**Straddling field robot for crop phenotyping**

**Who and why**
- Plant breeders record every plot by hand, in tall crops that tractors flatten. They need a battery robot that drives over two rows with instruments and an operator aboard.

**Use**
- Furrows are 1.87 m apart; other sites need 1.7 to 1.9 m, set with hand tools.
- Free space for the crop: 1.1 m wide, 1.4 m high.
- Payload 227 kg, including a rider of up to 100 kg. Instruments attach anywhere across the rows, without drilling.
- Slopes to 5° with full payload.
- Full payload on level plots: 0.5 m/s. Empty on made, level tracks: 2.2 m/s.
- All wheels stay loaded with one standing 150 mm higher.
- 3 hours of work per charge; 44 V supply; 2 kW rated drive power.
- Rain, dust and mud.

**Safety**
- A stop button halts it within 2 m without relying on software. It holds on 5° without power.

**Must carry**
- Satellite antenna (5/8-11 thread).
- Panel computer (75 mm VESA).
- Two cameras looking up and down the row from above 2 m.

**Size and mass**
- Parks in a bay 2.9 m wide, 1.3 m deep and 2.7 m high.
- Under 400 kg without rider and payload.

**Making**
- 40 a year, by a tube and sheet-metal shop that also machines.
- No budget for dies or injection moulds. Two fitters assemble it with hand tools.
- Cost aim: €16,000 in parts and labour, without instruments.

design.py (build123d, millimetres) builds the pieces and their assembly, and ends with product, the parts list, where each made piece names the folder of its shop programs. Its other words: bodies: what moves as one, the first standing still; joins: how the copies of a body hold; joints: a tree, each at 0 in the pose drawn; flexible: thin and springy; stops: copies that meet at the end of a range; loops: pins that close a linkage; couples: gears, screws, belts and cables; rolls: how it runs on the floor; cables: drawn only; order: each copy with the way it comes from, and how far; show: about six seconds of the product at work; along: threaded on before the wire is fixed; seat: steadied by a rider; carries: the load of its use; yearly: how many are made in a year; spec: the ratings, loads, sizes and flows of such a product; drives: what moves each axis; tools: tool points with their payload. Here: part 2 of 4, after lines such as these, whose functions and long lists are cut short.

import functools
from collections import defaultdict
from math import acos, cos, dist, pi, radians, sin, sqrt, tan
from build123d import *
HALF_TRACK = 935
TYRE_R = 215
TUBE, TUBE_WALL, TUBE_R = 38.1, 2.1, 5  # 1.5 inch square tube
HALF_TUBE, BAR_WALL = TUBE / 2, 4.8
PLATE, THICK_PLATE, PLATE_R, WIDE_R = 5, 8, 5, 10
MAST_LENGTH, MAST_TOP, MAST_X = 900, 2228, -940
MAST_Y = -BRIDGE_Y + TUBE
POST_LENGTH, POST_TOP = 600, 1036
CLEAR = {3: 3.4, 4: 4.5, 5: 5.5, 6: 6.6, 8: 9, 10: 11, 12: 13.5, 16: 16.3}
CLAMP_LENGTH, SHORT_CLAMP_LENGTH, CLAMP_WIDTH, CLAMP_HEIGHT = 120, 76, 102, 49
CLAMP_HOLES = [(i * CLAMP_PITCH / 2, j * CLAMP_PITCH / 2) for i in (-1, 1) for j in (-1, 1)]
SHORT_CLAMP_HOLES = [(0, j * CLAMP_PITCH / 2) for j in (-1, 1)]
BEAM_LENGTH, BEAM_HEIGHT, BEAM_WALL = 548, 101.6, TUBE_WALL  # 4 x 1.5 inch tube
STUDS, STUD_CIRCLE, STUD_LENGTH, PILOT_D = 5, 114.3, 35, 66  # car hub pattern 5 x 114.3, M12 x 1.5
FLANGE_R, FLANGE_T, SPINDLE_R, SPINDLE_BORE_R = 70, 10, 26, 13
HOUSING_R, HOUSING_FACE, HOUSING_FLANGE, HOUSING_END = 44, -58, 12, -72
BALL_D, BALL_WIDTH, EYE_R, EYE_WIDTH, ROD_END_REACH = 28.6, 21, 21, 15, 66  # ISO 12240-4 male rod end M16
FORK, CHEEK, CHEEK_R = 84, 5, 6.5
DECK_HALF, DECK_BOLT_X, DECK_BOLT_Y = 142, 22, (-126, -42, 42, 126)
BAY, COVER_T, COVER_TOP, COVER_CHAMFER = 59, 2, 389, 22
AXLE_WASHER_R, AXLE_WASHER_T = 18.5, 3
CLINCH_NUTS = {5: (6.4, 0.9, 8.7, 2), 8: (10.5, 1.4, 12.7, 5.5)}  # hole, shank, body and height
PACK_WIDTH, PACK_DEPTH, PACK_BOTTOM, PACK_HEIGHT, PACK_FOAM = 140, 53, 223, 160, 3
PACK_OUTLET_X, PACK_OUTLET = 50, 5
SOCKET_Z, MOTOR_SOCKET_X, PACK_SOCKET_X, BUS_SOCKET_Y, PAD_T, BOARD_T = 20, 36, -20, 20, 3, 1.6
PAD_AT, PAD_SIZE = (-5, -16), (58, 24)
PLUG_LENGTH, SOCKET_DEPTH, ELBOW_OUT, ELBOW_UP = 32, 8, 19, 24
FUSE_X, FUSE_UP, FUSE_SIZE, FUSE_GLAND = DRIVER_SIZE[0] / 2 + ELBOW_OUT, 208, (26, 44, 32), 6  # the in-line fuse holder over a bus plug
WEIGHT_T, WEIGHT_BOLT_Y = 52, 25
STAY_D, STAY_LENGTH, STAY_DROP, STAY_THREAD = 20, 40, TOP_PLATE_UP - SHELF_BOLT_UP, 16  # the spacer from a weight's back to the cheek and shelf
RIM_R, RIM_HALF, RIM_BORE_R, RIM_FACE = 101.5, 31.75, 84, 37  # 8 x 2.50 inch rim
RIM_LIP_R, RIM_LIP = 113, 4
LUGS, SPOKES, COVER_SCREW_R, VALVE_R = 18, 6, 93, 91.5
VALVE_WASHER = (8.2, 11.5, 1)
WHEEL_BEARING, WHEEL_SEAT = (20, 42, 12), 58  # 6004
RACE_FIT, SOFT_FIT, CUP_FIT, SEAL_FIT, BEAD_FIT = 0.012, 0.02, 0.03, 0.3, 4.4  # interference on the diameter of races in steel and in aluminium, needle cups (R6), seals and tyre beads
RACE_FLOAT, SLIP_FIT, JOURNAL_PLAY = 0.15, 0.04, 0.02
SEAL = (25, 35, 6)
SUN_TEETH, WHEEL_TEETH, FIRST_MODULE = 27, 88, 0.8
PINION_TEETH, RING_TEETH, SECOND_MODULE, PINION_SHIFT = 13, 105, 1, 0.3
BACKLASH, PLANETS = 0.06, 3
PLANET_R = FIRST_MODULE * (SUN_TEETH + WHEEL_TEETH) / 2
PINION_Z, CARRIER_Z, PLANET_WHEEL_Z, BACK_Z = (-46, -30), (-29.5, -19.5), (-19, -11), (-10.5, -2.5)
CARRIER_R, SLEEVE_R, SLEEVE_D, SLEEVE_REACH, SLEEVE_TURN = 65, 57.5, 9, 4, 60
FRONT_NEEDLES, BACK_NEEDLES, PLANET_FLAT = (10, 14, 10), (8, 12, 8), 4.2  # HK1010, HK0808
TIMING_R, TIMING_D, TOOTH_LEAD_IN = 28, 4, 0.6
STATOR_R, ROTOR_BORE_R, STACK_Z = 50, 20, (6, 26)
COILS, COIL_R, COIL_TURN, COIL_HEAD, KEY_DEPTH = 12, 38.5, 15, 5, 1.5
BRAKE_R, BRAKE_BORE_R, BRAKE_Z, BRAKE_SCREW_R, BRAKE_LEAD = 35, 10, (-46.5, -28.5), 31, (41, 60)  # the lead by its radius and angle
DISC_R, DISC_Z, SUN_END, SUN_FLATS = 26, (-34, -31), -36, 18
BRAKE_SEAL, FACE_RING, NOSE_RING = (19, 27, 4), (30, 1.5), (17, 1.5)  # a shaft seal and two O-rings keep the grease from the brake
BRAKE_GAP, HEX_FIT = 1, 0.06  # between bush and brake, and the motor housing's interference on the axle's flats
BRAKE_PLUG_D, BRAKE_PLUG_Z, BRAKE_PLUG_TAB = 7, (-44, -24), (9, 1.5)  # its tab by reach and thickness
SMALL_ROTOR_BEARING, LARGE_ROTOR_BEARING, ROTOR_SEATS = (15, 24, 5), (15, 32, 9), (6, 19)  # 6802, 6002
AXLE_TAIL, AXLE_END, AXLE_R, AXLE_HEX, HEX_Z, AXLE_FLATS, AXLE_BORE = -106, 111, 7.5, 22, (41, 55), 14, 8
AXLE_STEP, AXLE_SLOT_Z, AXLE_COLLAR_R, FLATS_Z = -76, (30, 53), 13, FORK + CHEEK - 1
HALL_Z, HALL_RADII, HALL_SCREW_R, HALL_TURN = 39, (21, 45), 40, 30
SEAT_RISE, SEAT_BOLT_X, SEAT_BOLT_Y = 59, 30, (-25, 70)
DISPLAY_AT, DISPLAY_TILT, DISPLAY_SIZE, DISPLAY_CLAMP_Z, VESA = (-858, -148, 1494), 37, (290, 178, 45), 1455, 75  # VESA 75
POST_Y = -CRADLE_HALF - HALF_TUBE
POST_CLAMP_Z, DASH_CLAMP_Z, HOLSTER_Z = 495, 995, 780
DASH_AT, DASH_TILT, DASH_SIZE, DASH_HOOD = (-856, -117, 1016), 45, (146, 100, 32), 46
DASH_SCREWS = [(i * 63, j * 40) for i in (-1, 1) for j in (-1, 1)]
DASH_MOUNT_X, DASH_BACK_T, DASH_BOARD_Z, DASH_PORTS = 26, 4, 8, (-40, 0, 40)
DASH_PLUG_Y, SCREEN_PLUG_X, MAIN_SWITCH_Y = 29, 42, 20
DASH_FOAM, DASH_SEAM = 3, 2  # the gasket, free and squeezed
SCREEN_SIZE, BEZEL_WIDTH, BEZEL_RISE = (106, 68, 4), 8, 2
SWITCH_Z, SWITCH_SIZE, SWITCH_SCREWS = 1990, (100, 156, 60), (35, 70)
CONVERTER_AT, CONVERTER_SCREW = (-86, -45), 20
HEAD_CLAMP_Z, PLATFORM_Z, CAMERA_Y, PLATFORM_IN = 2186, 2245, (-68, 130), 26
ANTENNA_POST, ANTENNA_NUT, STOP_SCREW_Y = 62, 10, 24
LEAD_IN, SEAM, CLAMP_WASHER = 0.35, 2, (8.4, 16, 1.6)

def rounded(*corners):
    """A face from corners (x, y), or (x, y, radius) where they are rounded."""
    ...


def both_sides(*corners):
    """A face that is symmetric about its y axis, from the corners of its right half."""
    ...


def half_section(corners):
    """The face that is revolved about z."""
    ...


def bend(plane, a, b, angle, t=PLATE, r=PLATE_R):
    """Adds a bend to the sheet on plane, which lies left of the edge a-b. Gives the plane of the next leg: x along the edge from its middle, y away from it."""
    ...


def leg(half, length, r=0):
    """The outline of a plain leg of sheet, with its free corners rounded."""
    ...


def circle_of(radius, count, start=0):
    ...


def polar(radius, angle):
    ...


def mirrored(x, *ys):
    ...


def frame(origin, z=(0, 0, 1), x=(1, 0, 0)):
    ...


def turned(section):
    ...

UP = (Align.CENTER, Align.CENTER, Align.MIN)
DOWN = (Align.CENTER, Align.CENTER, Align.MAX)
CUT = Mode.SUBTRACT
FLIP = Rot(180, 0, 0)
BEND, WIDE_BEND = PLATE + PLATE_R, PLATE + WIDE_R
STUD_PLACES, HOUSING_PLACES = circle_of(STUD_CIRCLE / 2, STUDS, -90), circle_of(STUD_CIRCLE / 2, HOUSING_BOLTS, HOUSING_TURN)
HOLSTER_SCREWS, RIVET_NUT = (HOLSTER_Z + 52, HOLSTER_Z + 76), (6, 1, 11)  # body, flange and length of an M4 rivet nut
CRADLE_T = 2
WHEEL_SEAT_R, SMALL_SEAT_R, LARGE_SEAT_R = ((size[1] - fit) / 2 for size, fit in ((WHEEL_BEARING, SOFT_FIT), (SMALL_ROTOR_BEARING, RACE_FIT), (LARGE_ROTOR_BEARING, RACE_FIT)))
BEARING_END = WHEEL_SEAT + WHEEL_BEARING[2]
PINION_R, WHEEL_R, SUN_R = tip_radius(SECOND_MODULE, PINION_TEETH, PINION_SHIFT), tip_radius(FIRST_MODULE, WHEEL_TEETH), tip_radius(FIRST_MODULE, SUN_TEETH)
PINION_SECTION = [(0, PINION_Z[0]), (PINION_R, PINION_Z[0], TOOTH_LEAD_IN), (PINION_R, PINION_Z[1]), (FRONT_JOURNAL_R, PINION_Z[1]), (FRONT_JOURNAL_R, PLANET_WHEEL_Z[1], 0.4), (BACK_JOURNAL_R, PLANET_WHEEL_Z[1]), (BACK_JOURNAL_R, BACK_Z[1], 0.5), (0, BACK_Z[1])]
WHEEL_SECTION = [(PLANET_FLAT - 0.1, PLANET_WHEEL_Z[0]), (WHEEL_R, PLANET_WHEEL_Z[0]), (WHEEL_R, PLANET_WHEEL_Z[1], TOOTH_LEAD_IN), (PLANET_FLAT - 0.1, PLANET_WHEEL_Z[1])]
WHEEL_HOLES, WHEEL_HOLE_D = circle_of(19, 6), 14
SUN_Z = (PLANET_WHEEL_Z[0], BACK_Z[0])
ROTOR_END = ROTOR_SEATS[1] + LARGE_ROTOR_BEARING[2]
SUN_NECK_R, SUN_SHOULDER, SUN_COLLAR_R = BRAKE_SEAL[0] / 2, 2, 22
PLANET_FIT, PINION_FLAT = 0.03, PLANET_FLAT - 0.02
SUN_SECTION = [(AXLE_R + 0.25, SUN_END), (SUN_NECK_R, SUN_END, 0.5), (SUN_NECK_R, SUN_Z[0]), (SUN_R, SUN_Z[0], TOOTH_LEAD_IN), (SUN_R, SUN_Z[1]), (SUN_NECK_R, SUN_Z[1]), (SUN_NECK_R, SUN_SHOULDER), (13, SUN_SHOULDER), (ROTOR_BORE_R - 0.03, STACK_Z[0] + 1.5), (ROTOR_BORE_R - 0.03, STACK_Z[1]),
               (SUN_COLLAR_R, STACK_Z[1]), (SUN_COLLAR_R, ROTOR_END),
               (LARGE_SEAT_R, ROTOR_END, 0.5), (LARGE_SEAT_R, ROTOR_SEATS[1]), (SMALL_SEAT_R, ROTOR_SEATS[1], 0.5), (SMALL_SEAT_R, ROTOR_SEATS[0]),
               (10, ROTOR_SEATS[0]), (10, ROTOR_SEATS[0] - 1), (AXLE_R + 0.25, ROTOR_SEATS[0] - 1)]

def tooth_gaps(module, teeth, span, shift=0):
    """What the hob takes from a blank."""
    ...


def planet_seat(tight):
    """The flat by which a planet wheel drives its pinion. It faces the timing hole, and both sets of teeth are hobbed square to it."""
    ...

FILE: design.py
def make_planet_pinion():
    with BuildPart() as pinion:
        revolve(half_section(PINION_SECTION), Axis.Z)
        add(tooth_gaps(SECOND_MODULE, PINION_TEETH, PINION_Z, PINION_SHIFT), mode=CUT)
        with Locations((0, PINION_FLAT + 1, PLANET_WHEEL_Z[0])):
            Box(2 * PINION_R, 2, PLANET_WHEEL_Z[1] - PLANET_WHEEL_Z[0], align=UP, mode=CUT)
    return pinion.part


def make_planet_wheel():
    with BuildPart() as wheel:
        revolve(half_section(WHEEL_SECTION), Axis.Z)
        add(tooth_gaps(FIRST_MODULE, WHEEL_TEETH, PLANET_WHEEL_Z), mode=CUT)
        with BuildSketch(Plane.XY.offset(PLANET_WHEEL_Z[0])):
            add(planet_seat(PLANET_FIT))
            with Locations(*WHEEL_HOLES):
                Circle(WHEEL_HOLE_D / 2)
            with Locations((0, TIMING_R)):
                Circle(TIMING_D / 2)
        extrude(amount=PLANET_WHEEL_Z[1] - PLANET_WHEEL_Z[0], mode=CUT)
    return wheel.part


def make_sun_hub():
    with BuildPart() as hub:
        revolve(half_section(SUN_SECTION), Axis.Z)
        add(tooth_gaps(FIRST_MODULE, SUN_TEETH, SUN_Z), mode=CUT)
        with Locations(*[(0, s * (SUN_FLATS / 2 + 1), SUN_END) for s in (1, -1)]):  # the brake's disc slides on these flats
            Box(2 * SUN_NECK_R, 2, BRAKE_Z[1] - SUN_END, align=UP, mode=CUT)
    return hub.part


PLANET_PLACES, SLEEVE_PLACES = circle_of(PLANET_R, PLANETS), circle_of(SLEEVE_R, PLANETS, SLEEVE_TURN)
HALL_SCREWS = circle_of(HALL_SCREW_R, 3, HALL_TURN)
BRAKE_SCREWS, BRAKE_LEAD_AT, BRAKE_LEAD_HOLE = circle_of(BRAKE_SCREW_R, 3), polar(*BRAKE_LEAD), BRAKE_PLUG_D + 1
BRAKE_PLUG = Rot(0, 0, BRAKE_LEAD[1]) * Pos(BRAKE_LEAD[0], 0)
BRAKE_PLUG_SCREW = tuple((BRAKE_PLUG * Pos(0, BRAKE_PLUG_TAB[0])).position)[:2]
TIMING_HOLES = [tuple(Vector(PLANET_R, TIMING_R).rotate(Axis.Z, 360 * k / PLANETS))[:2] for k in range(PLANETS)]
FRONT_CUP_D, BACK_CUP_D, CARRIER_BORE_R = FRONT_NEEDLES[1] - CUP_FIT, BACK_NEEDLES[1] - CUP_FIT, SUN_NECK_R + 1
FACE_RING_R, FACE_RING_FLOOR = FACE_RING[0] / 2 + FACE_RING[1], BRAKE_Z[1] + 0.8 * FACE_RING[1]
BRAKE_SEAL_FLOOR = FACE_RING_FLOOR + BRAKE_SEAL[2] + 0.3
CARRIER_SECTION = [(CARRIER_BORE_R, BRAKE_SEAL_FLOOR), (BRAKE_SEAL[1] / 2, BRAKE_SEAL_FLOOR), (BRAKE_SEAL[1] / 2, FACE_RING_FLOOR, 0.3), (FACE_RING_R, FACE_RING_FLOOR), (FACE_RING_R, BRAKE_Z[1]),
                   (BRAKE_R + 0.03, BRAKE_Z[1]), (BRAKE_R + 0.03, CARRIER_Z[0], 0.3), (CARRIER_R, CARRIER_Z[0], 0.5), (CARRIER_R, CARRIER_Z[1], 0.5), (CARRIER_BORE_R, CARRIER_Z[1], 0.5)]
BACK_SECTION = [(SUN_R + 1.4, BACK_Z[0]), (CARRIER_R, BACK_Z[0], 0.5), (CARRIER_R, BACK_Z[1], 0.5), (SUN_R + 1.4, BACK_Z[1], 0.5)]
SPIGOT_R, SLEEVE_HOLE, MOTOR_SHOULDER = SLEEVE_D / 2 - 0.02, 5.3, 45
SLEEVE_SECTION = [(SLEEVE_HOLE / 2, CARRIER_Z[1] - SLEEVE_REACH), (SPIGOT_R, CARRIER_Z[1] - SLEEVE_REACH, 0.4), (SPIGOT_R, CARRIER_Z[1]), (7, CARRIER_Z[1]), (7, BACK_Z[0]), (SPIGOT_R, BACK_Z[0]), (SPIGOT_R, BACK_Z[1] + SLEEVE_REACH, 0.4), (SLEEVE_HOLE / 2, BACK_Z[1] + SLEEVE_REACH)]
MOTOR_SECTION = [(AXLE_HEX / 2 - 0.1, HEX_Z[0]), (34, HEX_Z[0]), (36, HALL_Z), (47, HALL_Z), (47, STACK_Z[1]), (STATOR_R + 0.03, STACK_Z[1]), (STATOR_R + 0.03, BACK_Z[1], 1), (CARRIER_R, BACK_Z[1], 0.5),
                 (CARRIER_R, MOTOR_SHOULDER, 2), (52, MOTOR_SHOULDER), (48, 50), (20, HEX_Z[1]), (AXLE_HEX / 2 - 0.1, HEX_Z[1])]
SLEEVE_SEAT, CARRIER_THREAD, HALL_THREAD, CARRIER_SINK = SLEEVE_REACH + 0.5, 20, 6, 11.4
KEY_Z = sum(STACK_Z) / 2


def make_carrier_plate():
    with BuildPart() as plate:
        revolve(half_section(CARRIER_SECTION), Axis.Z)
        with Locations(*[(x, y, CARRIER_Z[1]) for x, y in PLANET_PLACES]):
            CounterSinkHole(FRONT_CUP_D / 2, FRONT_CUP_D / 2 + LEAD_IN, FRONT_NEEDLES[2], 90)
        with Locations(*[(x, y, CARRIER_Z[1]) for x, y in SLEEVE_PLACES]):
            CounterSinkHole(SLEEVE_D / 2, SLEEVE_D / 2 + LEAD_IN, SLEEVE_SEAT, 90)
        with Locations(*[Pos(x, y, CARRIER_Z[0]) * FLIP for x, y in SLEEVE_PLACES]):
            CounterSinkHole(CLEAR[5] / 2, CARRIER_SINK / 2, FRONT_NEEDLES[2], 90)
        for d, holes in ((4, BRAKE_SCREWS), (3, [BRAKE_PLUG_SCREW]), (TIMING_D, TIMING_HOLES), (BRAKE_LEAD_HOLE, [BRAKE_LEAD_AT])):  # M4 for the brake, M3 for its plug
            with Locations(*[(x, y, CARRIER_Z[1]) for x, y in holes]):
                Hole(d / 2, FRONT_NEEDLES[2])
    return plate.part


def make_carrier_back():
    with BuildPart() as plate:
        revolve(half_section(BACK_SECTION), Axis.Z)
        for d, holes in ((BACK_CUP_D, PLANET_PLACES), (SLEEVE_D, SLEEVE_PLACES)):
            with Locations(*[Pos(x, y, BACK_Z[0]) * FLIP for x, y in holes]):
                CounterSinkHole(d / 2, d / 2 + LEAD_IN, BACK_NEEDLES[2], 90)
        with Locations((*BRAKE_LEAD_AT, BACK_Z[1])):
            Hole(BRAKE_LEAD_HOLE / 2, BACK_NEEDLES[2])
    return plate.part


def make_carrier_sleeve():
    return turned(SLEEVE_SECTION)


def make_motor_housing():
    with BuildPart() as housing:
        revolve(half_section(MOTOR_SECTION), Axis.Z)
        with BuildSketch(Plane.XY.offset(HEX_Z[0])):
            RegularPolygon(AXLE_HEX / 2, 6, major_radius=False)
        extrude(amount=HEX_Z[1] - HEX_Z[0], mode=CUT)
        with Locations(*[(x, y, BACK_Z[1]) for x, y in SLEEVE_PLACES]):
            Cylinder(SLEEVE_D / 2, SLEEVE_SEAT, align=UP, mode=CUT)
            Cylinder(2.5, CARRIER_THREAD, align=UP, mode=CUT)  # M5
            Cylinder(2.1, CARRIER_THREAD + 2.5, align=UP, mode=CUT)
        with Locations(*[(x, y, HALL_Z) for x, y in HALL_SCREWS]):
            Cylinder(1.5, HALL_THREAD, align=UP, mode=CUT)  # M3
            Cylinder(1.25, HALL_THREAD + 1.5, align=UP, mode=CUT)
        with Locations(frame((CARRIER_R, 0, KEY_Z), (1, 0, 0), (0, 1, 0))):  # for the spring pin that times the stator to the Hall sensors
            Hole(2.5, CARRIER_R - STATOR_R + 1)
    return housing.part


def make_hall_board():
    with BuildPart() as board:
        with BuildSketch():
            Circle(HALL_RADII[1])
            Circle(HALL_RADII[0], mode=CUT)
            with Locations(*[(x, -y) for x, y in HALL_SCREWS]):
                Circle(1.6, mode=CUT)
        extrude(amount=BOARD_T)
    return board.part


JOURNAL_R, AXLE_HEX_FLATS, BUSH_HOLE = WHEEL_BEARING[0] / 2, AXLE_HEX + HEX_FIT, 12.2
SHANK_R, ROTOR_JOURNAL_R, ROTOR_JOURNAL_Z = AXLE_R - SLIP_FIT / 2, AXLE_R - JOURNAL_PLAY / 2, ROTOR_SEATS[0] - 2
AXLE_SECTION = [(0, AXLE_TAIL), (6, AXLE_TAIL, 1.2), (6, AXLE_STEP), (SHANK_R, AXLE_STEP, 0.2), (SHANK_R, ROTOR_JOURNAL_Z - 1), (ROTOR_JOURNAL_R, ROTOR_JOURNAL_Z), (ROTOR_JOURNAL_R, ROTOR_END),
                (JOURNAL_R, ROTOR_END), (JOURNAL_R, HEX_Z[0]), (JOURNAL_R + 0.5, HEX_Z[0]), (AXLE_COLLAR_R, HEX_Z[0] + 1.5), (AXLE_COLLAR_R, WHEEL_SEAT),
                (JOURNAL_R, WHEEL_SEAT), (JOURNAL_R, AXLE_END, 1), (AXLE_BORE / 2, AXLE_END, 0.5), (AXLE_BORE / 2, AXLE_SLOT_Z[0] + 6), (0, AXLE_SLOT_Z[0] + 3.6)]
COLLAR_END = FORK - AXLE_WASHER_T
BUSH_END, BUSH_R = 0.5 - COLLAR_END, 12.5  # short of the washer, so that the nut clamps the bearing between collar and shoulder
BUSH_NOSE_R, BUSH_NOSE = BRAKE_BORE_R - SLIP_FIT / 2, SUN_END - 2
NOSE_GROOVE_R, NOSE_GROOVE_Z = BRAKE_BORE_R - 0.8 * NOSE_RING[1], (-44, -41.9)
BUSH_SECTION = [(BUSH_HOLE / 2, BUSH_END), (JOURNAL_R, BUSH_END, 1), (JOURNAL_R, -WHEEL_SEAT), (BUSH_R, -WHEEL_SEAT), (BUSH_R, BRAKE_Z[0] - BRAKE_GAP, 0.5), (BUSH_NOSE_R, BRAKE_Z[0] - BRAKE_GAP),
                (BUSH_NOSE_R, NOSE_GROOVE_Z[0]), (NOSE_GROOVE_R, NOSE_GROOVE_Z[0]), (NOSE_GROOVE_R, NOSE_GROOVE_Z[1]), (BUSH_NOSE_R, NOSE_GROOVE_Z[1]), (BUSH_NOSE_R, BUSH_NOSE, 0.5),
                (AXLE_R, BUSH_NOSE, 0.4), (AXLE_R, AXLE_STEP), (BUSH_HOLE / 2, AXLE_STEP)]
COLLAR_SECTION = [(JOURNAL_R + 0.05, 0), (SEAL[0] / 2, 0, 0.5), (SEAL[0] / 2, COLLAR_END - BEARING_END, 0.3), (JOURNAL_R + 0.05, COLLAR_END - BEARING_END, 0.3)]


def make_axle():
    """M12 at the inner end, M20 x 1.5 with flats at the outer one, where the motor lead leaves."""
    with BuildPart() as axle:
        revolve(half_section(AXLE_SECTION), Axis.Z)
        with BuildSketch(Plane.XY.offset(HEX_Z[0])):
            Circle(AXLE_HEX)
            RegularPolygon(AXLE_HEX_FLATS / 2, 6, major_radius=False, mode=CUT)
        extrude(amount=HEX_Z[1] - HEX_Z[0], mode=CUT)
        with Locations(*[(s * (AXLE_FLATS / 2 + 2), 0, FLATS_Z) for s in (1, -1)]):
            Box(4, 2 * JOURNAL_R, AXLE_END, align=UP, mode=CUT)
        with BuildSketch(Plane.XZ):
            with Locations((0, sum(AXLE_SLOT_Z) / 2)):
                SlotOverall(AXLE_SLOT_Z[1] - AXLE_SLOT_Z[0], AXLE_BORE, rotation=90)
        extrude(amount=-AXLE_HEX, mode=CUT)
    return axle.part


def make_axle_bush():
    """It stops on the axle's step alone, so the nut's force passes by the brake and the carrier; its nose only centres them."""
    return turned(BUSH_SECTION)


def make_axle_collar():
    return turned(COLLAR_SECTION)


# ---- Seat frame, instrument brackets and dashboard
SEAT_BOLTS = mirrored(SEAT_BOLT_X, *SEAT_BOLT_Y)


def make_seat_frame():
    half, deck = 60, DECK_BOLT_Y[-1] - 31
    wall, top = SEAT_RISE - 2 * BEND, Plane.XY.offset(SEAT_RISE - PLATE)
    with BuildPart() as hat:
        with BuildSketch(top):
            Rectangle(2 * half, 2 * deck)
            with Locations(*SEAT_BOLTS):
                Circle(CLEAR[8] / 2, mode=CUT)
        extrude(amount=PLATE)
        for s in (1, -1):
            side = bend(top, (s * half, s * deck), (-s * half, s * deck), -90)
            with BuildSketch(side):
                add(leg(half, wall))
            extrude(amount=PLATE)
            foot = bend(side, (half, wall), (-half, wall), 90)
            with BuildSketch(foot):
                add(leg(half, 29, 8))
                with Locations(*mirrored(DECK_BOLT_X, DECK_BOLT_Y[-1] - deck - BEND - PLATE_R)):
                    Circle(CLEAR[8] / 2, mode=CUT)
            extrude(amount=PLATE)
    return hat.part


def beside(x, y, z):
    """On the side of an upright tube that faces the rows: x along the robot, y up."""
    return frame((x + HALF_TUBE, y, z), (1, 0, 0), (0, 1, 0))


def tilted(origin, tilt):
    return frame(origin, (cos(radians(tilt)), 0, sin(radians(tilt))), (0, 1, 0))


DISPLAY_WEB, DISPLAY = beside(MAST_X, MAST_Y, DISPLAY_CLAMP_Z), tilted(DISPLAY_AT, DISPLAY_TILT)
DASH_WEB, DASH = beside(-HALF_TRACK, POST_Y, DASH_CLAMP_Z), tilted(DASH_AT, DASH_TILT)
VESA_HOLES, DASH_MOUNTS = mirrored(VESA / 2, VESA / 2, -VESA / 2), mirrored(DASH_MOUNT_X, 0)
STOP_UP = POST_TOP + 4 - DASH_CLAMP_Z


def screen_bracket(unit, low, high, clamp_holes, span, edge):
    """A web for a clamp, and an arm at its front (-1) or rear (1) edge that meets the plate behind the tilted unit."""
    half, back = CLAMP_WIDTH / 2, Plane(unit)
    with BuildPart() as bracket:
        with BuildSketch():
            add(rounded((edge * half, low), (-edge * half, low, 8), (-edge * half, high), (edge * half, high)))
            with Locations(*[(y, x) for x, y in clamp_holes]):
                Circle(CLEAR[8] / 2, mode=CUT)
        extrude(amount=PLATE, dir=(0, 0, 1))
        arm, root = bend(Plane.XY, *[(edge * half, low), (edge * half, high - 4)][::edge], 90), (high - 4 - low) / 2
        top, bottom = [tuple(arm.to_local_coords(back.from_local_coords((0, y, -PLATE))))[:2] for y in (span, -span)]
        with BuildSketch(arm):
            add(rounded((-root, 0), (root, 0), *(top, bottom)[::-edge]))
        extrude(amount=PLATE)
    return bracket.part


def screen_plate(front, rear, half, holes):
    with BuildPart() as plate:
        with BuildSketch():
            add(rounded((front, -half, 8), (rear, -half, 8), (rear, half, 8), (front, half, 8)))
            with Locations(*holes):
                Circle(CLEAR[5] / 2, mode=CUT)
        extrude(amount=PLATE)
    return plate.part


def make_display_bracket():
    return screen_bracket(DISPLAY_WEB.inverse() * DISPLAY, -CLAMP_LENGTH / 2, CLAMP_LENGTH / 2, CLAMP_HOLES, 45, 1)


def make_display_plate():
    return screen_plate(-50, 50, 50, VESA_HOLES)


def make_dashboard_plate():
    return screen_plate(-64, 38, 28, DASH_MOUNTS)


def make_dashboard_bracket():
    half = CLAMP_WIDTH / 2 - 10
    with BuildPart() as bracket:
        add(screen_bracket(DASH_WEB.inverse() * DASH, -SHORT_CLAMP_LENGTH / 2, STOP_UP, SHORT_CLAMP_HOLES, 24, -1))
        shelf = bend(Plane.XY, (half, STOP_UP), (-half, STOP_UP), -90)
        with BuildSketch(shelf):
            add(leg(half, 40, 8))
            with Locations(*mirrored(STOP_SCREW_Y, HALF_TUBE)):
                Circle(CLEAR[4] / 2, mode=CUT)
        extrude(amount=PLATE)
    return bracket.part


def make_mast_head():
    half, top = CLAMP_WIDTH / 2, PLATFORM_Z - PLATE_R - HEAD_CLAMP_Z
    front, rear, inner, outer = CAMERA_Y[0] - 18, CAMERA_Y[1] + 18, 6, 48
    with BuildPart() as head:
        with BuildSketch():
            add(both_sides((half, -20, 12), (half, top)))
            with Locations(*[(y, x) for x, y in SHORT_CLAMP_HOLES]):
                Circle(CLEAR[8] / 2, mode=CUT)
        extrude(amount=PLATE)
        platform = bend(Plane.XY, (half, top), (-half, top), -90)
        with BuildSketch(platform):
            add(rounded((-half, 0), (half, 0), (half, inner, 2), (rear, inner, 6), (rear, outer - 10, 6), (half, outer, 20), (front, outer, 8), (front, inner, 6), (-half, inner, 2)))
            with Locations((0, PLATFORM_IN - PLATE_R)):
                Circle(CLEAR[8] / 2, mode=CUT)
            with Locations(*[(y, PLATFORM_IN - PLATE_R) for y in CAMERA_Y]):
                Circle(CLEAR[6] / 2, mode=CUT)
        extrude(amount=PLATE)
    return head.part


SWITCH_HOLES = mirrored(SWITCH_SCREWS[0], SWITCH_SCREWS[1], -SWITCH_SCREWS[1])
CONVERTER_HOLES = [(CONVERTER_AT[0], CONVERTER_AT[1] + s * CONVERTER_SCREW) for s in (1, -1)]


def make_switch_plate():
    half, tall, front = CLAMP_WIDTH / 2, SWITCH_SIZE[1] / 2, CONVERTER_AT[0] - 16
    with BuildPart() as plate:
        with BuildSketch():
            add(rounded((half, -tall, 6), (half, tall, 6), (-half - 8, tall, 6), (-half - 8, -12, 8), (front, -12, 6), (front, -tall, 6)))
            with Locations(*CLAMP_HOLES):
                Circle(4, mode=CUT)  # M8
            with Locations(*SWITCH_HOLES, *CONVERTER_HOLES):
                Circle(CLEAR[4] / 2, mode=CUT)
        extrude(amount=THICK_PLATE)
    return plate.part


ANTENNA_STUD, ANTENNA_STUD_R, ANTENNA_RELIEF_R, ANTENNA_THREAD = 14, 7.94, 6.2, 14  # 5/8-11 survey thread
ANTENNA_SHOULDER = ANTENNA_POST - ANTENNA_NUT - 6
ANTENNA_SECTION = [(4, 0), (11, 0, 0.5), (11, ANTENNA_SHOULDER, 0.5), (ANTENNA_RELIEF_R, ANTENNA_SHOULDER), (ANTENNA_RELIEF_R, ANTENNA_SHOULDER + 4), (ANTENNA_STUD_R, ANTENNA_SHOULDER + 4), (ANTENNA_STUD_R, ANTENNA_POST + ANTENNA_STUD, 1.5), (0, ANTENNA_POST + ANTENNA_STUD),
                   (0, ANTENNA_THREAD + 6), (3.4, ANTENNA_THREAD + 4), (3.4, ANTENNA_THREAD), (4, ANTENNA_THREAD)]


def make_antenna_post():
    return turned(ANTENNA_SECTION)


DASH_WALL, DASH_PORT_Z = 3, 19
SCREEN_Z = DASH_SIZE[2] - DASH_WALL
MAIN_SWITCH = frame((DASH_SIZE[0] / 2, MAIN_SWITCH_Y, DASH_PORT_Z), (1, 0, 0), (0, 1, 0))  # on the side toward the rider


def make_dashboard_case():
    """Open toward its back, with a sun hood over the screen."""
    length, width, height = DASH_SIZE
    with BuildPart() as case:
        with BuildSketch(Plane.XY.offset(DASH_BACK_T + DASH_SEAM)):
            RectangleRounded(length, width, 8)
        extrude(amount=height + DASH_HOOD - DASH_BACK_T - DASH_SEAM)
        with BuildSketch(Plane.YZ):
            add(rounded((-width / 2, height), (-width / 2 + 14, height), (width / 2 - 14, height + DASH_HOOD), (-width / 2, height + DASH_HOOD)))
        extrude(amount=length, both=True, mode=CUT)
        with BuildSketch(Plane.XY.offset(height)):
            with Locations((0, -10)):
                RectangleRounded(length - 2 * DASH_WALL, width + 20 - 2 * DASH_WALL, 5)
        extrude(amount=DASH_HOOD, mode=CUT)
        with BuildSketch():
            RectangleRounded(length - 2 * DASH_WALL, width - 2 * DASH_WALL, 5)
        extrude(amount=SCREEN_Z, mode=CUT)
        with BuildSketch(Plane.XY.offset(height)):
            RectangleRounded(SCREEN_SIZE[0] - 8 + 2 * BEZEL_WIDTH, SCREEN_SIZE[1] - 8 + 2 * BEZEL_WIDTH, BEZEL_WIDTH)
        extrude(amount=BEZEL_RISE)
        with BuildSketch():
            RectangleRounded(SCREEN_SIZE[0] - 8, SCREEN_SIZE[1] - 8, 2)
        extrude(amount=height + BEZEL_RISE, mode=CUT)
        with Locations(*[(x, y, DASH_BOARD_Z + BOARD_T) for x, y in DASH_SCREWS]):
            Cylinder(5, SCREEN_Z - DASH_BOARD_Z - BOARD_T, align=UP)
            Cylinder(2.5, 12, align=UP, mode=CUT)
        with Locations(*[frame((x, -width / 2, DASH_PORT_Z), (0, -1, 0)) for x in DASH_PORTS], frame((0, width / 2, DASH_PORT_Z), (0, 1, 0)), MAIN_SWITCH):
            Hole(6.1, DASH_WALL + 1)
    return case.part


def make_dashboard_back():
    with BuildPart() as back:
        with BuildSketch():
            RectangleRounded(*DASH_SIZE[:2], 8)
        extrude(amount=DASH_BACK_T)
        with Locations(*DASH_SCREWS):
            Cylinder(5, DASH_BOARD_Z, align=UP)
            Cylinder(CLEAR[4] / 2, DASH_BOARD_Z, align=UP, mode=CUT)
        with Locations(*DASH_MOUNTS):
            Cylinder(6.5, DASH_BOARD_Z - 1, align=UP)
            Cylinder(3, DASH_BOARD_Z - 2, align=UP, mode=CUT)  # blind, to keep water out
    return back.part


def make_dashboard_gasket():
    with BuildPart() as gasket:
        with BuildSketch():
            RectangleRounded(*DASH_SIZE[:2], 8)
            RectangleRounded(DASH_SIZE[0] - 2 * DASH_WALL, DASH_SIZE[1] - 2 * DASH_WALL, 5, mode=CUT)
        extrude(amount=DASH_FOAM)
    return gasket.part

def make_dashboard_board():
    with BuildPart() as board:
        with BuildSketch():
            RectangleRounded(DASH_SIZE[0] - 2 * DASH_WALL - 2, DASH_SIZE[1] - 2 * DASH_WALL - 2, 5)
            with Locations(*DASH_SCREWS):
                Circle(2.15, mode=CUT)
        extrude(amount=BOARD_T)
    return board.part


PENDANT_SIZE, HOLSTER_WALL = (44, 30, 120), 3


def make_pendant_holster():
    """A cup behind the post; y = 0 is its back."""
    width, depth = (size + 1 + 2 * HOLSTER_WALL for size in PENDANT_SIZE[:2])
    with BuildPart() as holster:
        with BuildSketch():
            add(leg(width / 2, depth + 3, 9))
        extrude(amount=42)
        with BuildSketch(Plane.XZ):
            add(leg(14, HOLSTER_SCREWS[1] - HOLSTER_Z + 10, 8))
            with Locations(*[(0, z - HOLSTER_Z) for z in HOLSTER_SCREWS]):
                Circle(CLEAR[4] / 2, mode=CUT)
        extrude(amount=-HOLSTER_WALL)
        with BuildSketch(Plane.XY.offset(HOLSTER_WALL)):
            with Locations((0, depth / 2 + 3)):
                RectangleRounded(PENDANT_SIZE[0] + 1, PENDANT_SIZE[1] + 1, 6)
        extrude(amount=42, mode=CUT)
        with BuildSketch():
            with Locations((0, depth + 3)):
                SlotCenterToCenter(depth, 12, rotation=90)
        extrude(amount=42, mode=CUT)
    return holster.part


# ---- Bought parts
FLATS = {5: 8, 6: 10, 8: 13, 10: 16, 12: 18, 16: 24, 20: 30}
HEX_HEAD = {5: 3.5, 6: 4, 8: 5.3, 10: 6.4, 12: 7.5, 16: 10}
NUT_HEIGHT = {"ISO4032": {12: 10.8}, "ISO4035": {16: 8, 20: 10}, "ISO10511": {5: 4.7, 6: 5.2, 8: 6.8, 12: 10.8, 16: 14.8}}


def hexagon(flats, height):
    with BuildPart() as prism:
        with BuildSketch():
            RegularPolygon(flats / 2, 6, major_radius=False)
        extrude(amount=height)
        revolve(half_section([(0, 0), (flats * 0.6, 0, flats * 0.1), (flats * 0.6, height, flats * 0.1), (0, height)]), Axis.Z, mode=Mode.INTERSECT)
    return prism.part


def make_screw(standard, d, length):
    with BuildPart() as screw:
        Cylinder(d / 2, length, align=DOWN)
        if standard == "ISO4017":
            add(hexagon(FLATS[d], HEX_HEAD[d]))
        else:
            head, top = {"ISO4762": ([(0.85 * d, 0), (0.85 * d, d, 0.08 * d)], d),
                         "ISO7380": ([(0.875 * d + (d < 6) * 0.3, 0), (0.875 * d + (d < 6) * 0.3, 0.1 * d), (0.65 * d, 0.4 * d), (0.36 * d, 0.55 * d)], 0.55 * d),
                         "ISO10642": ([(0, -0.62 * d), (d / 2, -0.62 * d), (1.12 * d, 0)], 0)}[standard]
            revolve(half_section([(0, 0), *head] + [(0, top)] * bool(top)), Axis.Z)
            with BuildSketch(Plane.XY.offset(top)):
                RegularPolygon(0.33 * d, 6)
            extrude(amount=-0.35 * d, mode=CUT)
    return screw.part


def make_nut(standard, d):
    height = NUT_HEIGHT[standard][d]
    with BuildPart() as nut:
        add(hexagon(FLATS[d], height))
        if standard == "ISO10511":
            with Locations((0, 0, height)):
                Cone(0.47 * FLATS[d], 0.4 * FLATS[d], 0.3 * d, align=UP)
        Hole(d / 2)
    return nut.part


def make_ring(bore, outside, width, inner_edge=0, outer_edge=0):
    edge = lambda d, z, size: (d / 2, z, size) if size else (d / 2, z)
    return turned([edge(bore, 0, inner_edge), edge(outside, 0, outer_edge), edge(outside, width, outer_edge), edge(bore, width, inner_edge)])


def race_d(bearing):
    return bearing[0] + 0.32 * (bearing[1] - bearing[0])


def make_inner_race(bearing):
    return make_ring(bearing[0], race_d(bearing), bearing[2], inner_edge=0.3)


def make_outer_race(bearing):
    return make_ring(race_d(bearing) + 0.1, *bearing[1:], outer_edge=0.3)


def make_needle_cup(size):
    return make_ring(size[0] + 0.04, *size[1:])


def make_clinch_nut(d):
    """Pressed in, its toothed ring drives the sheet into an undercut of its shank."""
    hole, shank, body, height = CLINCH_NUTS[d]
    return turned([(d / 2, -shank), (hole / 2, -shank), (hole / 2, 0), (body / 2, 0), (body / 2, height), (d / 2, height)])


def make_insert(d, length):
    return turned([(d / 2, -length), (d / 2 + 0.5, -length), (d / 2 + 0.5, 0), (d / 2, 0)])


def make_rivet_nut():
    body, flange, length = RIVET_NUT
    return turned([(2, flange - length), (body / 2, flange - length, 0.4), (body / 2, 0), (4.5, 0), (4.5, flange), (2, flange)])


def make_dowel():
    return turned([(0, 0), (2.5, 0, 0.5), (2.5, 16, 0.5), (0, 16)])


def make_spring_pin():
    """As it sits in its drilled hole, with the slit closed"""
    return turned([(1.7, 0), (2.54, 0, 0.5), (2.54, 16, 0.5), (1.7, 16)])


def make_o_ring(bore, cord):
    with BuildPart() as ring:
        Torus((bore + cord) / 2, cord / 2)
    return ring.part


def make_lip_seal(size):
    """Its lip points to z = 0."""
    bore, outside, width = size[0] / 2 - SEAL_FIT, (size[1] + SEAL_FIT) / 2, size[2]
    return turned([(bore, 1), (bore + 1.5, 1), (bore + 1.5, width - 1.5), (outside - 1.5, width - 1.5), (outside - 1.5, 0), (outside, 0), (outside, width), (bore, width)])


def make_pivot_spindle():
    """The turning half of the hub: one hardened forging, with its studs."""
    with BuildPart() as spindle:
        revolve(half_section([(SPINDLE_BORE_R, HOUSING_END), (SPINDLE_R, HOUSING_END, 1), (SPINDLE_R, -FLANGE_T, 5), (FLANGE_R, -FLANGE_T, 1), (FLANGE_R, 0, 1),
                              (PILOT_D / 2, 0), (PILOT_D / 2, 16, 1), (28, 16, 0.5), (28, 7), (SPINDLE_BORE_R, -2)]), Axis.Z)
        with Locations(*STUD_PLACES):
            Cylinder(6, STUD_LENGTH, align=UP)
        with Locations(*[(x, y, -FLANGE_T) for x, y in STUD_PLACES]):
            Cylinder(8, 3, align=DOWN)
    return spindle.part


def make_pivot_housing():
    """The hub's outer ring, with its spigot and its tapped flange."""
    bore, mouth, body = SPINDLE_R + 0.05, -FLANGE_T - 6, HOUSING_R - 6
    with BuildPart() as housing:
        with BuildSketch(Plane.XY.offset(HOUSING_FACE)):
            RectangleRounded(2 * HOUSING_PLACES[0][0] + 24, 2 * HOUSING_PLACES[0][1] + 24, 12)
            Circle(bore, mode=CUT)
            with Locations(*HOUSING_PLACES):
                Circle(5, mode=CUT)  # M10
        extrude(amount=HOUSING_FLANGE)
        revolve(half_section([(body, HOUSING_END), (HOUSING_R, HOUSING_END, 1), (HOUSING_R, HOUSING_FACE), (body, HOUSING_FACE), (body, mouth, 1), (bore, mouth), (bore, HOUSING_FACE - 6), (body, HOUSING_FACE - 6)]), Axis.Z)
    return housing.part


def make_grommet(length, width):
    """Lines a round hole or a slot in the plate."""
    outline = lambda more: SlotOverall(length + 2 * more, width + 2 * more, rotation=90, mode=Mode.PRIVATE) if length > width else Circle(width / 2 + more, mode=Mode.PRIVATE)
    with BuildPart() as grommet:
        for z, height, more in ((0, PLATE, 0), (-2, 2, 2), (PLATE, 2, 2)):
            with BuildSketch(Plane.XY.offset(z)):
                add(outline(more))
            extrude(amount=height)
        with BuildSketch():
            add(outline(-1.5))
        extrude(amount=2 * PLATE, both=True, mode=CUT)
    return grommet.part


PLUG_HEAD, PLUG_SHANK = 3, 14


def tube_plug(height, wall):
    with BuildPart() as plug:  # its shank has thin ribs that fold over in the tube
        with BuildSketch():
            RectangleRounded(TUBE, height, TUBE_R)
        extrude(amount=PLUG_HEAD)
        chamfer(plug.edges().group_by(Axis.Z)[-1], 1)
        with BuildSketch():
            RectangleRounded(TUBE - 2 * wall, height - 2 * wall, TUBE_R - wall)
            Rectangle(TUBE - 2 * wall - 4, height - 2 * wall - 4, mode=CUT)
        extrude(amount=-PLUG_SHANK)
    return plug.part


def make_tube_plug():
    return tube_plug(TUBE, TUBE_WALL)


def make_bar_plug():
    return tube_plug(TUBE, BAR_WALL)


def make_beam_plug():
    return tube_plug(BEAM_HEIGHT, BEAM_WALL)


def make_rod_end():
    """The eye lies about y, and the shank points to -z."""
    with BuildPart() as end:
        Cylinder(EYE_R, EYE_WIDTH, rotation=(90, 0, 0))
        revolve(half_section([(0, -ROD_END_REACH), (8, -ROD_END_REACH, 1), (8, -EYE_R - 3), (7, -EYE_R + 3), (0, -EYE_R + 3)]), Axis.Z)
        Sphere(BALL_D / 2 + 0.03, mode=CUT)
    return end.part


def make_rod_end_ball():
    with BuildPart() as ball:
        Sphere(BALL_D / 2)
        Box(BALL_D + 1, BALL_D + 1, BALL_WIDTH, mode=Mode.INTERSECT)
        Hole(8)
    return ball.part


def tyre_section(inset, bead):
    with BuildSketch(Plane.XZ) as section:
        with BuildLine():
            Polyline((RIM_LIP_R + 1, -bead), (RIM_R - BEAD_FIT / 2, -bead), (RIM_R - BEAD_FIT / 2, bead), (RIM_LIP_R + 1, bead))
            for s in (1, -1):
                ThreePointArc((RIM_LIP_R + 1, s * bead), (158, s * (53 - inset)), (191 - inset, s * (46 - inset)))
            ThreePointArc((191 - inset, 46 - inset), (203 - inset, 0), (191 - inset, inset - 46))
        make_face()
    return section.sketch


def make_tyre():
    with BuildPart() as lug:
        with BuildSketch(Plane.YZ.offset(160)):
            add(rounded((-3, -9), (12, -2), (-22, 36), (-33, 55), (-51, 55), (-37, 30)))
        extrude(amount=60)
        with BuildSketch(Plane.XZ.rotated((0, 0, -11))):
            add(rounded((163, -12), (224, -12), (212, 32), (200, 53, 14), (176, 54), (163, 46)))
        extrude(amount=60, both=True, mode=Mode.INTERSECT)
        Sphere(TYRE_R, rotation=(0, 0, 180), mode=Mode.INTERSECT)
    with BuildPart() as tyre:
        revolve(tyre_section(0, RIM_HALF), Axis.Z)
        with PolarLocations(0, LUGS):
            add(lug.part)
        with PolarLocations(0, LUGS, 180 / LUGS):
            add(lug.part.mirror(Plane.XY))
        revolve(tyre_section(5, RIM_HALF - 11), Axis.Z, mode=CUT)
    return tyre.part


def make_valve():
    """Its shoulder, at z = 0, squeezes the sealing washer; its hexagon stands clear of the cover's ribs."""
    shoulder = VALVE_WASHER[1] / 2
    with BuildPart() as valve:
        with Locations((0, 0, 10)):
            add(hexagon(10, 5))
        revolve(half_section([(0, -9), (4, -9), (4, 0), (shoulder, 0), (shoulder, 5, 1), (3.8, 5), (3.8, 18), (4.8, 18), (4.8, 27, 1), (0, 27)]), Axis.Z)
        with Locations((0, 0, -9)):
            Cylinder(1.5, 33, align=UP, mode=CUT)
    return valve.part


def make_stator():
    stack = STACK_Z[1] - STACK_Z[0]
    with BuildPart() as stator:
        add(make_ring(60, 2 * STATOR_R, stack, outer_edge=0.5))
        with BuildSketch(Plane.XY.offset(-COIL_HEAD)):
            with PolarLocations(COIL_R, COILS, COIL_TURN):
                RectangleRounded(12, 15, 4)
        extrude(amount=stack + 2 * COIL_HEAD)
        with BuildSketch():
            with Locations((STATOR_R, 0)):  # its keyway
                Rectangle(2 * KEY_DEPTH + 1, 5.1)
            with Locations(BRAKE_PLUG):  # the gap in a slot, between two coils, and the slot's mouth
                Circle(2.5)
                Rectangle(12, 2.2, align=(Align.MAX, Align.CENTER))
        extrude(amount=stack, mode=CUT)
    return stator.part


def make_brake():
    """Magnet, springs, armature and pressure plate in a closed shell, as they stand when the coil has freed the disc."""
    low, high = DISC_Z[0] - 0.1, DISC_Z[1] + 0.1
    with BuildPart() as brake:
        revolve(half_section([(BRAKE_BORE_R, BRAKE_Z[0], 0.5), (BRAKE_R, BRAKE_Z[0], 1), (BRAKE_R, BRAKE_Z[1], 0.3), (14, BRAKE_Z[1]), (14, high), (DISC_R + 0.5, high), (DISC_R + 0.5, low), (14, low),
                              (14, SUN_END - 1), (BRAKE_BORE_R, SUN_END - 1)]), Axis.Z)
        with Locations(*[(x, y, BRAKE_Z[1]) for x, y in BRAKE_SCREWS]):
            Hole(CLEAR[4] / 2, BRAKE_Z[1] - BRAKE_Z[0])
    return brake.part


def make_brake_disc():
    with BuildPart() as disc:
        revolve(half_section([(0, DISC_Z[0] - 1.5), (13, DISC_Z[0] - 1.5), (13, DISC_Z[0]), (DISC_R, DISC_Z[0]), (DISC_R, DISC_Z[1]), (13, DISC_Z[1]), (13, DISC_Z[1] + 1.5), (0, DISC_Z[1] + 1.5)]), Axis.Z)
        with BuildSketch(Plane.XY.offset(SUN_END)):
            Circle(SUN_NECK_R + SLIP_FIT)
            Rectangle(2 * DISC_R, SUN_FLATS + 2 * SLIP_FIT, mode=Mode.INTERSECT)
        extrude(amount=BRAKE_Z[1] - SUN_END, mode=CUT)
    return disc.part


def make_brake_plug():
    """The plug of the lead from the Hall board, in the socket of the brake's own lead; only the socket has the tab."""
    reach, t = BRAKE_PLUG_TAB
    with BuildPart() as plug:
        revolve(half_section([(0, BRAKE_PLUG_Z[0]), (BRAKE_PLUG_D / 2, BRAKE_PLUG_Z[0], 1), (BRAKE_PLUG_D / 2, BRAKE_PLUG_Z[1], 1), (0, BRAKE_PLUG_Z[1])]), Axis.Z)
        with BuildSketch(Plane.XY.offset(CARRIER_Z[0])):
            with Locations((0, reach / 2)):
                SlotCenterToCenter(reach, BRAKE_PLUG_D - 0.5, rotation=90)
            with Locations((0, reach)):
                Circle(CLEAR[3] / 2, mode=CUT)
        extrude(amount=-t)
    return plug.part


def make_magnet_rotor():
    return make_ring(2 * ROTOR_BORE_R, 58.6, STACK_Z[1] - STACK_Z[0], inner_edge=0.5)


def make_weight(back):
    """A tractor's suitcase weight, hung by the floor of its top notch; its hook points to -x, and its hollow back to back * y."""
    with BuildPart() as weight:
        with BuildSketch(Plane.XZ):
            add(rounded((-66, 0, 4), (-66, 50, 8), (-96, 44, 20), (-118, 0, 40), (-118, -44, 8), (-82, -34, 8), (-80, -130, 40), (-96, -160, 14), (-135, -160, 14), (-195, -70, 10), (-258, -70, 8), (-258, -100, 8), (-225, -108, 20),
                        (-178, -166, 60), (-165, -250, 20), (-136, -266, 20), (30, -250, 100), (100, -212, 60), (120, -150, 100), (120, 0, 60), (100, 48, 20), (66, 50, 8), (66, 0, 4)))
            with Locations((48, -172)):
                Circle(28, mode=CUT)
        extrude(amount=WEIGHT_T / 2, both=True)
        chamfer([edge for face in weight.faces().filter_by(Plane.XZ) for edge in face.edges()], 3)
        with Locations((-250, 0, -85)):
            Box(76, 16, 80, mode=CUT)
        with BuildSketch(Plane.XZ.offset(-back * WEIGHT_T / 2)):
            add(rounded((-60, -40, 15), (-60, -180, 15), (-145, -180, 12), (-135, -245, 12), (-16, -232, 12), (-16, -130, 15), (98, -130, 15), (98, -40, 15)))
        extrude(amount=back * 26, mode=CUT)
        with Locations(*mirrored(WEIGHT_BOLT_Y, 0)):
            Hole(6, 30)  # M12; a stock weight comes without these, and has them tapped to order
        with Locations(frame((0, back * WEIGHT_T / 2, -STAY_DROP), (0, back, 0))):
            Hole(4, STAY_THREAD)  # M8, for the stay
    return weight.part


def make_pack():
    height = PACK_HEIGHT
    with BuildPart() as pack:
        with BuildSketch(Plane.YZ):
            add(rounded((0, 0, 3), (height, 0, 3), (height, PACK_DEPTH - 21, 3), (height - 21, PACK_DEPTH, 3), (0, PACK_DEPTH, 3)))
        extrude(amount=PACK_WIDTH / 2, both=True)
        fillet(pack.faces().filter_by(Plane.YZ).edges(), 2.6)
        with Locations(frame((PACK_OUTLET_X, 0, SOCKET_Z - CRADLE_T), (0, -1, 0))):
            Cylinder(8, PACK_OUTLET, align=UP)
    return pack.part


def make_pack_foam():
    return make_pane(100, 110, PACK_FOAM, 4)


def make_foam_strip():
    return make_pane(100, 14, PACK_FOAM, 2)


def make_gap_pad():
    with BuildPart() as pad:
        Box(*PAD_SIZE, PAD_T + 0.5, align=UP)
    return pad.part


def make_cover_spacer():
    with BuildPart() as spacer:
        add(hexagon(10, BAY - COVER_T))
        Hole(2.5)
    return spacer.part


def panel_plug(d, length):
    """A keyed round socket with its cable plug; z = 0 is the wall's face. The M16 plug is 18 across, and passes the axle's nut."""
    with BuildPart() as plug:
        add(hexagon(d + 3, 4))
        revolve(half_section([(0, -SOCKET_DEPTH), (d / 2, -SOCKET_DEPTH), (d / 2, 6), (d / 2 + 1, 6), (d / 2 + 1, 0.55 * length), (d / 2, 0.55 * length), (d / 2 - 1.5, length), (0, length)]), Axis.Z)
    return plug.part


def make_straight_plug():
    return panel_plug(16, PLUG_LENGTH)


def make_small_plug():
    return panel_plug(12, PLUG_LENGTH)


def make_release_socket():
    return panel_plug(12, PLUG_LENGTH / 2)  # under its cap


def make_fuse_holder():
    """A sealed box in a lead along y, with a blade fuse in the plus core under its lid."""
    width, length, height = FUSE_SIZE
    with BuildPart() as holder:
        add(make_pane(width, length, height - 4, 4))
        with Locations((0, 0, height - 4)):
            add(make_pane(width - 4, length - 8, 4, 4))
        with Locations((0, 0, SOCKET_Z)):
            Cylinder(7.5, length + 2 * FUSE_GLAND, rotation=(90, 0, 0))
        Cylinder(2.5, 9, align=UP, mode=CUT)  # M5
    return holder.part


def panel_nut(d, flats, height):
    with BuildPart() as nut:
        add(hexagon(flats, height))
        Hole(d / 2)
    return nut.part


def make_main_switch():
    return turned([(0, -16), (6, -16), (6, 0), (7.5, 0), (7.5, 2, 0.8), (0, 2)])


def make_main_button():
    return turned([(0, 2), (4.5, 2), (4.5, 5, 0.5), (0, 5)])


def make_angled_plug():
    with BuildPart() as plug:
        add(panel_plug(16, ELBOW_OUT + 7))
        with Locations(frame((0, 0, ELBOW_OUT), (0, 1, 0))):
            Cylinder(7.5, ELBOW_UP, align=UP)
    return plug.part


def make_seat():
    """Its low, narrow nose leaves a hand's width, 100 mm, to the foot and the leg clamps with the pod on its stop."""
    with BuildPart() as seat:
        with BuildSketch():
            add(both_sides((35, -84, 60), (165, 0, 60), (70, 150, 80)))
        extrude(amount=78)
        fillet(seat.edges().group_by(Axis.Z)[0], 20)
        with BuildSketch(Plane.YZ):
            add(rounded((-100, 22), (40, 78, 150), (200, 78), (200, 100), (-100, 100)))
        extrude(amount=200, both=True, mode=CUT)
        with BuildSketch(Plane.XY.offset(22)):  # the seam between pad and pan
            Rectangle(400, 400)
            add(both_sides((34, -82, 58), (162, 0, 58), (69, 148, 78)), mode=CUT)
        extrude(amount=SEAM, mode=CUT)
        with Locations((0, 0, 360)):
            Cylinder(310, 400, rotation=(90, 0, 0), mode=CUT)
        with BuildSketch(Plane.YZ):
            add(rounded((100, 4), (218, 4, 30), (218, 260), (210, 260), (210, 12, 22), (100, 12)))
        extrude(amount=30, both=True)
        with BuildPart() as back:
            with BuildSketch(Plane.XZ.offset(-210)):
                with Locations((0, 220)):
                    RectangleRounded(230, 270, 50)
            extrude(amount=45)
            fillet(back.edges(), 14)
            with BuildSketch(Plane.XZ.offset(-193)):  # the seam between pad and shell
                with Locations((0, 220)):
                    Rectangle(240, 280)
                    RectangleRounded(230 - 2 * SEAM, 270 - 2 * SEAM, 50 - SEAM, mode=CUT)
            extrude(amount=SEAM, mode=CUT)
        with Locations(*SEAT_BOLTS):
            Cylinder(4, 16, align=UP, mode=CUT)  # M8
    return seat.part


DISPLAY_PLUG = 22
DISPLAY_PORTS = {"network": frame((70, -DISPLAY_SIZE[1] / 2 - 8, 14), (0, -1, 0)), "bus": frame((-30, -DISPLAY_SIZE[1] / 2 - 8, 14), (0, -1, 0)),
                 "converter": frame((6 - DISPLAY_SIZE[0] / 2, 45, 16), (-1, 0, 0), (0, 1, 0)), "antenna": frame((30, DISPLAY_SIZE[1] / 2 - 6, 16), (0, 1, 0))}


def make_display():
    length, width, height = DISPLAY_SIZE
    with BuildPart() as display:
        with BuildSketch():
            RectangleRounded(length - 12, width - 12, 10)
        extrude(amount=height - 12, taper=-5)
        with BuildSketch(Plane.XY.offset(height - 12)):
            RectangleRounded(length, width, 10)
        extrude(amount=12)
        fillet(display.edges().group_by(Axis.Z)[-1], 3)
        with BuildSketch(Plane.XY.offset(height)):
            RectangleRounded(length - 20, width - 20, 3)
        extrude(amount=-2, mode=CUT)
        with BuildSketch(Plane.XY.offset(2)):
            with Locations((15, -width / 2 + 10)):
                RectangleRounded(170, 36, 6)
        extrude(amount=24)
        with Locations(*[frame((x, -width / 2 + 3, 27), (0, -1, 0)) for x in (-105, 120)]):  # the screws of its bezel
            Cylinder(3.5, 4)
        with Locations(*DISPLAY_PORTS.values()):
            Cylinder(7, DISPLAY_PLUG / 2, align=UP)
            Cylinder(5, DISPLAY_PLUG, align=UP)
        with Locations(*VESA_HOLES):
            Cylinder(2.5, 10, align=UP, mode=CUT)  # M5
    return display.part


def make_pane(length, width, t, r):
    with BuildPart() as pane:
        with BuildSketch():
            RectangleRounded(length, width, r)
        extrude(amount=t)
    return pane.part


CAMERA_SIZE = (111, 31, 40)


def make_camera():
    """Looks along -y."""
    length, depth, height = CAMERA_SIZE
    with BuildPart() as camera:
        Box(length, depth, height, align=UP)
        fillet(camera.edges().filter_by(Axis.Y), 4)
        with BuildSketch(Plane.XZ.offset(depth / 2)):
            with Locations((0, height / 2)):
                RectangleRounded(length - 10, height - 10, 3)
        extrude(amount=-2, mode=CUT)
        with Locations((0, depth / 2, height / 2)):
            with GridLocations(9, 0, 11, 1):
                Box(5, 5, height - 8, mode=CUT)
        Cylinder(3, 8, align=UP, mode=CUT)  # M6
    return camera.part


def make_camera_glass():
    with BuildPart() as glass:
        add(make_pane(CAMERA_SIZE[0] - 10, CAMERA_SIZE[2] - 10, 2, 3))
        with Locations((0, 0, 2)):
            with GridLocations(37.5, 0, 3, 1):
                Hole(6, 1)
    return glass.part


ANTENNA_SOCKET = (44, 12)


def make_antenna():
    with BuildPart() as antenna:
        with BuildSketch(Plane.XZ):
            with BuildLine():
                Polyline((0, ANTENNA_STUD + 2), (ANTENNA_STUD_R, ANTENNA_STUD + 2), (ANTENNA_STUD_R, 0), (19, 0), (23, 14), (72, 33), (76, 38))
                ThreePointArc((76, 38), (40, 50), (0, 54))
                Line((0, 54), (0, ANTENNA_STUD + 2))
            make_face()
        revolve(axis=Axis.Z)
        with Locations((ANTENNA_SOCKET[0], 0, ANTENNA_SOCKET[1])):
            Cylinder(6, 18, align=UP)
    return antenna.part


SWITCH_PORTS = [(x, y) for y in (-57, -19, 19, 57) for x in (-22, 22)]
PORT_HEIGHT = 14


def make_network_switch():
    length, width, height = SWITCH_SIZE
    with BuildPart() as switch:
        with Locations((0, 0, 3)):
            Box(length, width, height - 3, align=UP)
        fillet(switch.edges().filter_by(Axis.Z), 4)
        with Locations(*[(x, s * y, 9) for x in (-length / 2, length / 2) for s in (1, -1) for y in range(12, 67, 6)]):
            Box(2, 2, height - 16, align=UP, mode=CUT)
        with Locations(*[(x, y, 3) for x in (-length / 2, length / 2) for y in (5 - width / 2, 0, width / 2 - 5)]):  # the seams of its halves and end caps
            Box(3, 1.5, height, align=UP, mode=CUT)
        with Locations(*[(x, y, height) for x, y in SWITCH_PORTS]):
            Cylinder(8, PORT_HEIGHT, align=UP)
        with Locations(*SWITCH_HOLES):
            Cylinder(5, 3, align=UP)
            Cylinder(2, 9, align=UP, mode=CUT)  # M4
    return switch.part


def make_converter():
    with BuildPart() as converter:
        Box(36, 62, 60, align=UP)
        fillet(converter.edges().filter_by(Axis.Z), 3)
        with Locations((-18, 16, 30)):
            with GridLocations(0, 7, 1, 4):
                Box(5, 3, 60, mode=CUT)
        with Locations((-18, 0, 30), (18, 0, 30)):  # the seam of its lid
            Box(2, 1.5, 60, mode=CUT)
        with Locations((0, CONVERTER_SCREW), (0, -CONVERTER_SCREW)):
            Cylinder(2, 9, align=UP, mode=CUT)  # M4
    return converter.part


STOP_BOX = (62, 44, 40)


def make_stop_box():
    with BuildPart() as box:
        add(make_pane(*STOP_BOX, 6))
        with Locations((0, 0, STOP_BOX[2])):
            Cylinder(12, 6, align=UP)
        with Locations(frame((-STOP_BOX[0] / 2, 0, 20), (-1, 0, 0), (0, 1, 0))):
            Cylinder(7, 24, align=UP)
        with Locations(*mirrored(STOP_SCREW_Y, 0)):
            Cylinder(2, 9, align=UP, mode=CUT)  # M4
    return box.part


def make_stop_button():
    return turned([(0, 0), (8, 0), (8, 5), (16, 5), (16, 18, 3), (0, 19)])


def make_pendant():
    with BuildPart() as pendant:
        add(make_pane(*PENDANT_SIZE, 6))
        fillet(pendant.edges().group_by(Axis.Z)[-1], 5)
        with Locations(frame((0, PENDANT_SIZE[1] / 2, 96), (0, 1, 0))):
            Cylinder(4, 12, align=UP)
            with Locations((0, 0, 12)):
                Cylinder(9, 4, align=UP)
            with Locations((-10, 26), (10, 26), (-10, 42), (10, 42)):
                Cylinder(5, 1.5, align=UP)
    return pendant.part


def make_camera_arm():
    """A crab clamp on a tube along x, with its knob, ball joint and stud toward -y."""
    jaw, reach = HALF_TUBE + 7, -HALF_TUBE - 22
    with BuildPart() as arm:
        with BuildSketch(Plane.YZ):
            add(rounded((6, -jaw, 3), (6, -HALF_TUBE), (-HALF_TUBE, -HALF_TUBE), (-HALF_TUBE, HALF_TUBE), (6, HALF_TUBE), (6, jaw, 3), (reach, jaw, 10), (reach, -jaw, 10)))
        extrude(amount=9, both=True)
        with Locations((0, reach + 11, jaw - 2)):
            Cylinder(3, 26, align=UP)
            with Locations((0, 0, 24)):
                Cylinder(11, 12, align=UP)
        with Locations(frame((0, reach + 1, 0), (0, -1, 0))):
            Cylinder(4, 88, align=UP)
            with Locations((0, 0, 20), (0, 0, 58)):
                Sphere(9)
            with Locations((0, 0, 76)):
                Cylinder(11, 6, align=UP)
        with Locations((0, reach - 38, 0)):
            Box(22, 28, 14)
            with Locations(Pos(12, 0, -12) * Rot(0, -25, 0)):
                Box(7, 10, 52)
    return arm.part


MODEM_SIZE = (54, 100, 16)


def make_cable_tie(d):
    """Round a tube along z and a cable of that diameter on its +x face."""
    reach = HALF_TUBE + d + 0.4
    band = lambda t: rounded((-HALF_TUBE - t, -HALF_TUBE - t, TUBE_R + t), (HALF_TUBE + t, -HALF_TUBE - t, TUBE_R + t), (reach + t, -d / 2 - t, 2 + t), (reach + t, d / 2 + t, 2 + t), (HALF_TUBE + t, HALF_TUBE + t, TUBE_R + t), (-HALF_TUBE - t, HALF_TUBE + t, TUBE_R + t))
    with BuildPart() as tie:
        with BuildSketch():
            add(band(1.3))
            add(band(0), mode=CUT)
            with Locations((-HALF_TUBE - 3, 0)):
                Rectangle(5, 7)
        extrude(amount=2.4, both=True)
    return tie.part


# ---- Placing the copies, in the order in which they are put together
places, bodies, joins, order, joints, couples, drives, cables = defaultdict(list), defaultdict(list, gantry=[]), [], [], [], [], [], []
stops, loops, tyres = [], [], []
X, Y, Z = (1, 0, 0), (0, 1, 0), (0, 0, 1)
NX, NY, NZ = (-1, 0, 0), (0, -1, 0), (0, 0, -1)
WORLD = Location()


def point(at, p=(0, 0, 0)):
    return [round(v, 3) for v in (at * Pos(*p)).position]


def way(at, v):
    return [round(c, 5) for c in ((at * Pos(*v)).position - at.position).normalized()]


def place(name, body, at):
    places[name].append(at)
    bodies[body].append(f"{name}-{len(places[name])}")
    return bodies[body][-1]


def step(steps, copies, at=WORLD, side=None, travel=60, **more):
    steps.append({"put": list(copies), **({"from": way(at, side), "travel": travel} if side else {}), **more})


def fit(steps, name, body, at, side=Z, travel=60, **more):
    """Places one copy, which comes from that side of its own frame."""
    copy = place(name, body, at)
    step(steps, [copy], at, side, travel, **more)
    return copy


def fit_all(steps, name, body, frames, side=Z, travel=None):
    """Places copies that come the same way; a screw travels its own length."""
    copies = [place(name, body, at) for at in frames]
    step(steps, copies, frames[0], side, travel or int(name.rpartition("x")[2] or 0) + 1)
    return copies


def group(name, steps):
    order.append({"group": name, "steps": steps})
    return "@" + name


def spots(at, holes, z=0, flipped=False):
    return [at * Pos(x, y, z) * (FLIP if flipped else WORLD) for x, y in holes]


def join(kind, one, *others):
    joins.extend([one, other, kind] for other in others)
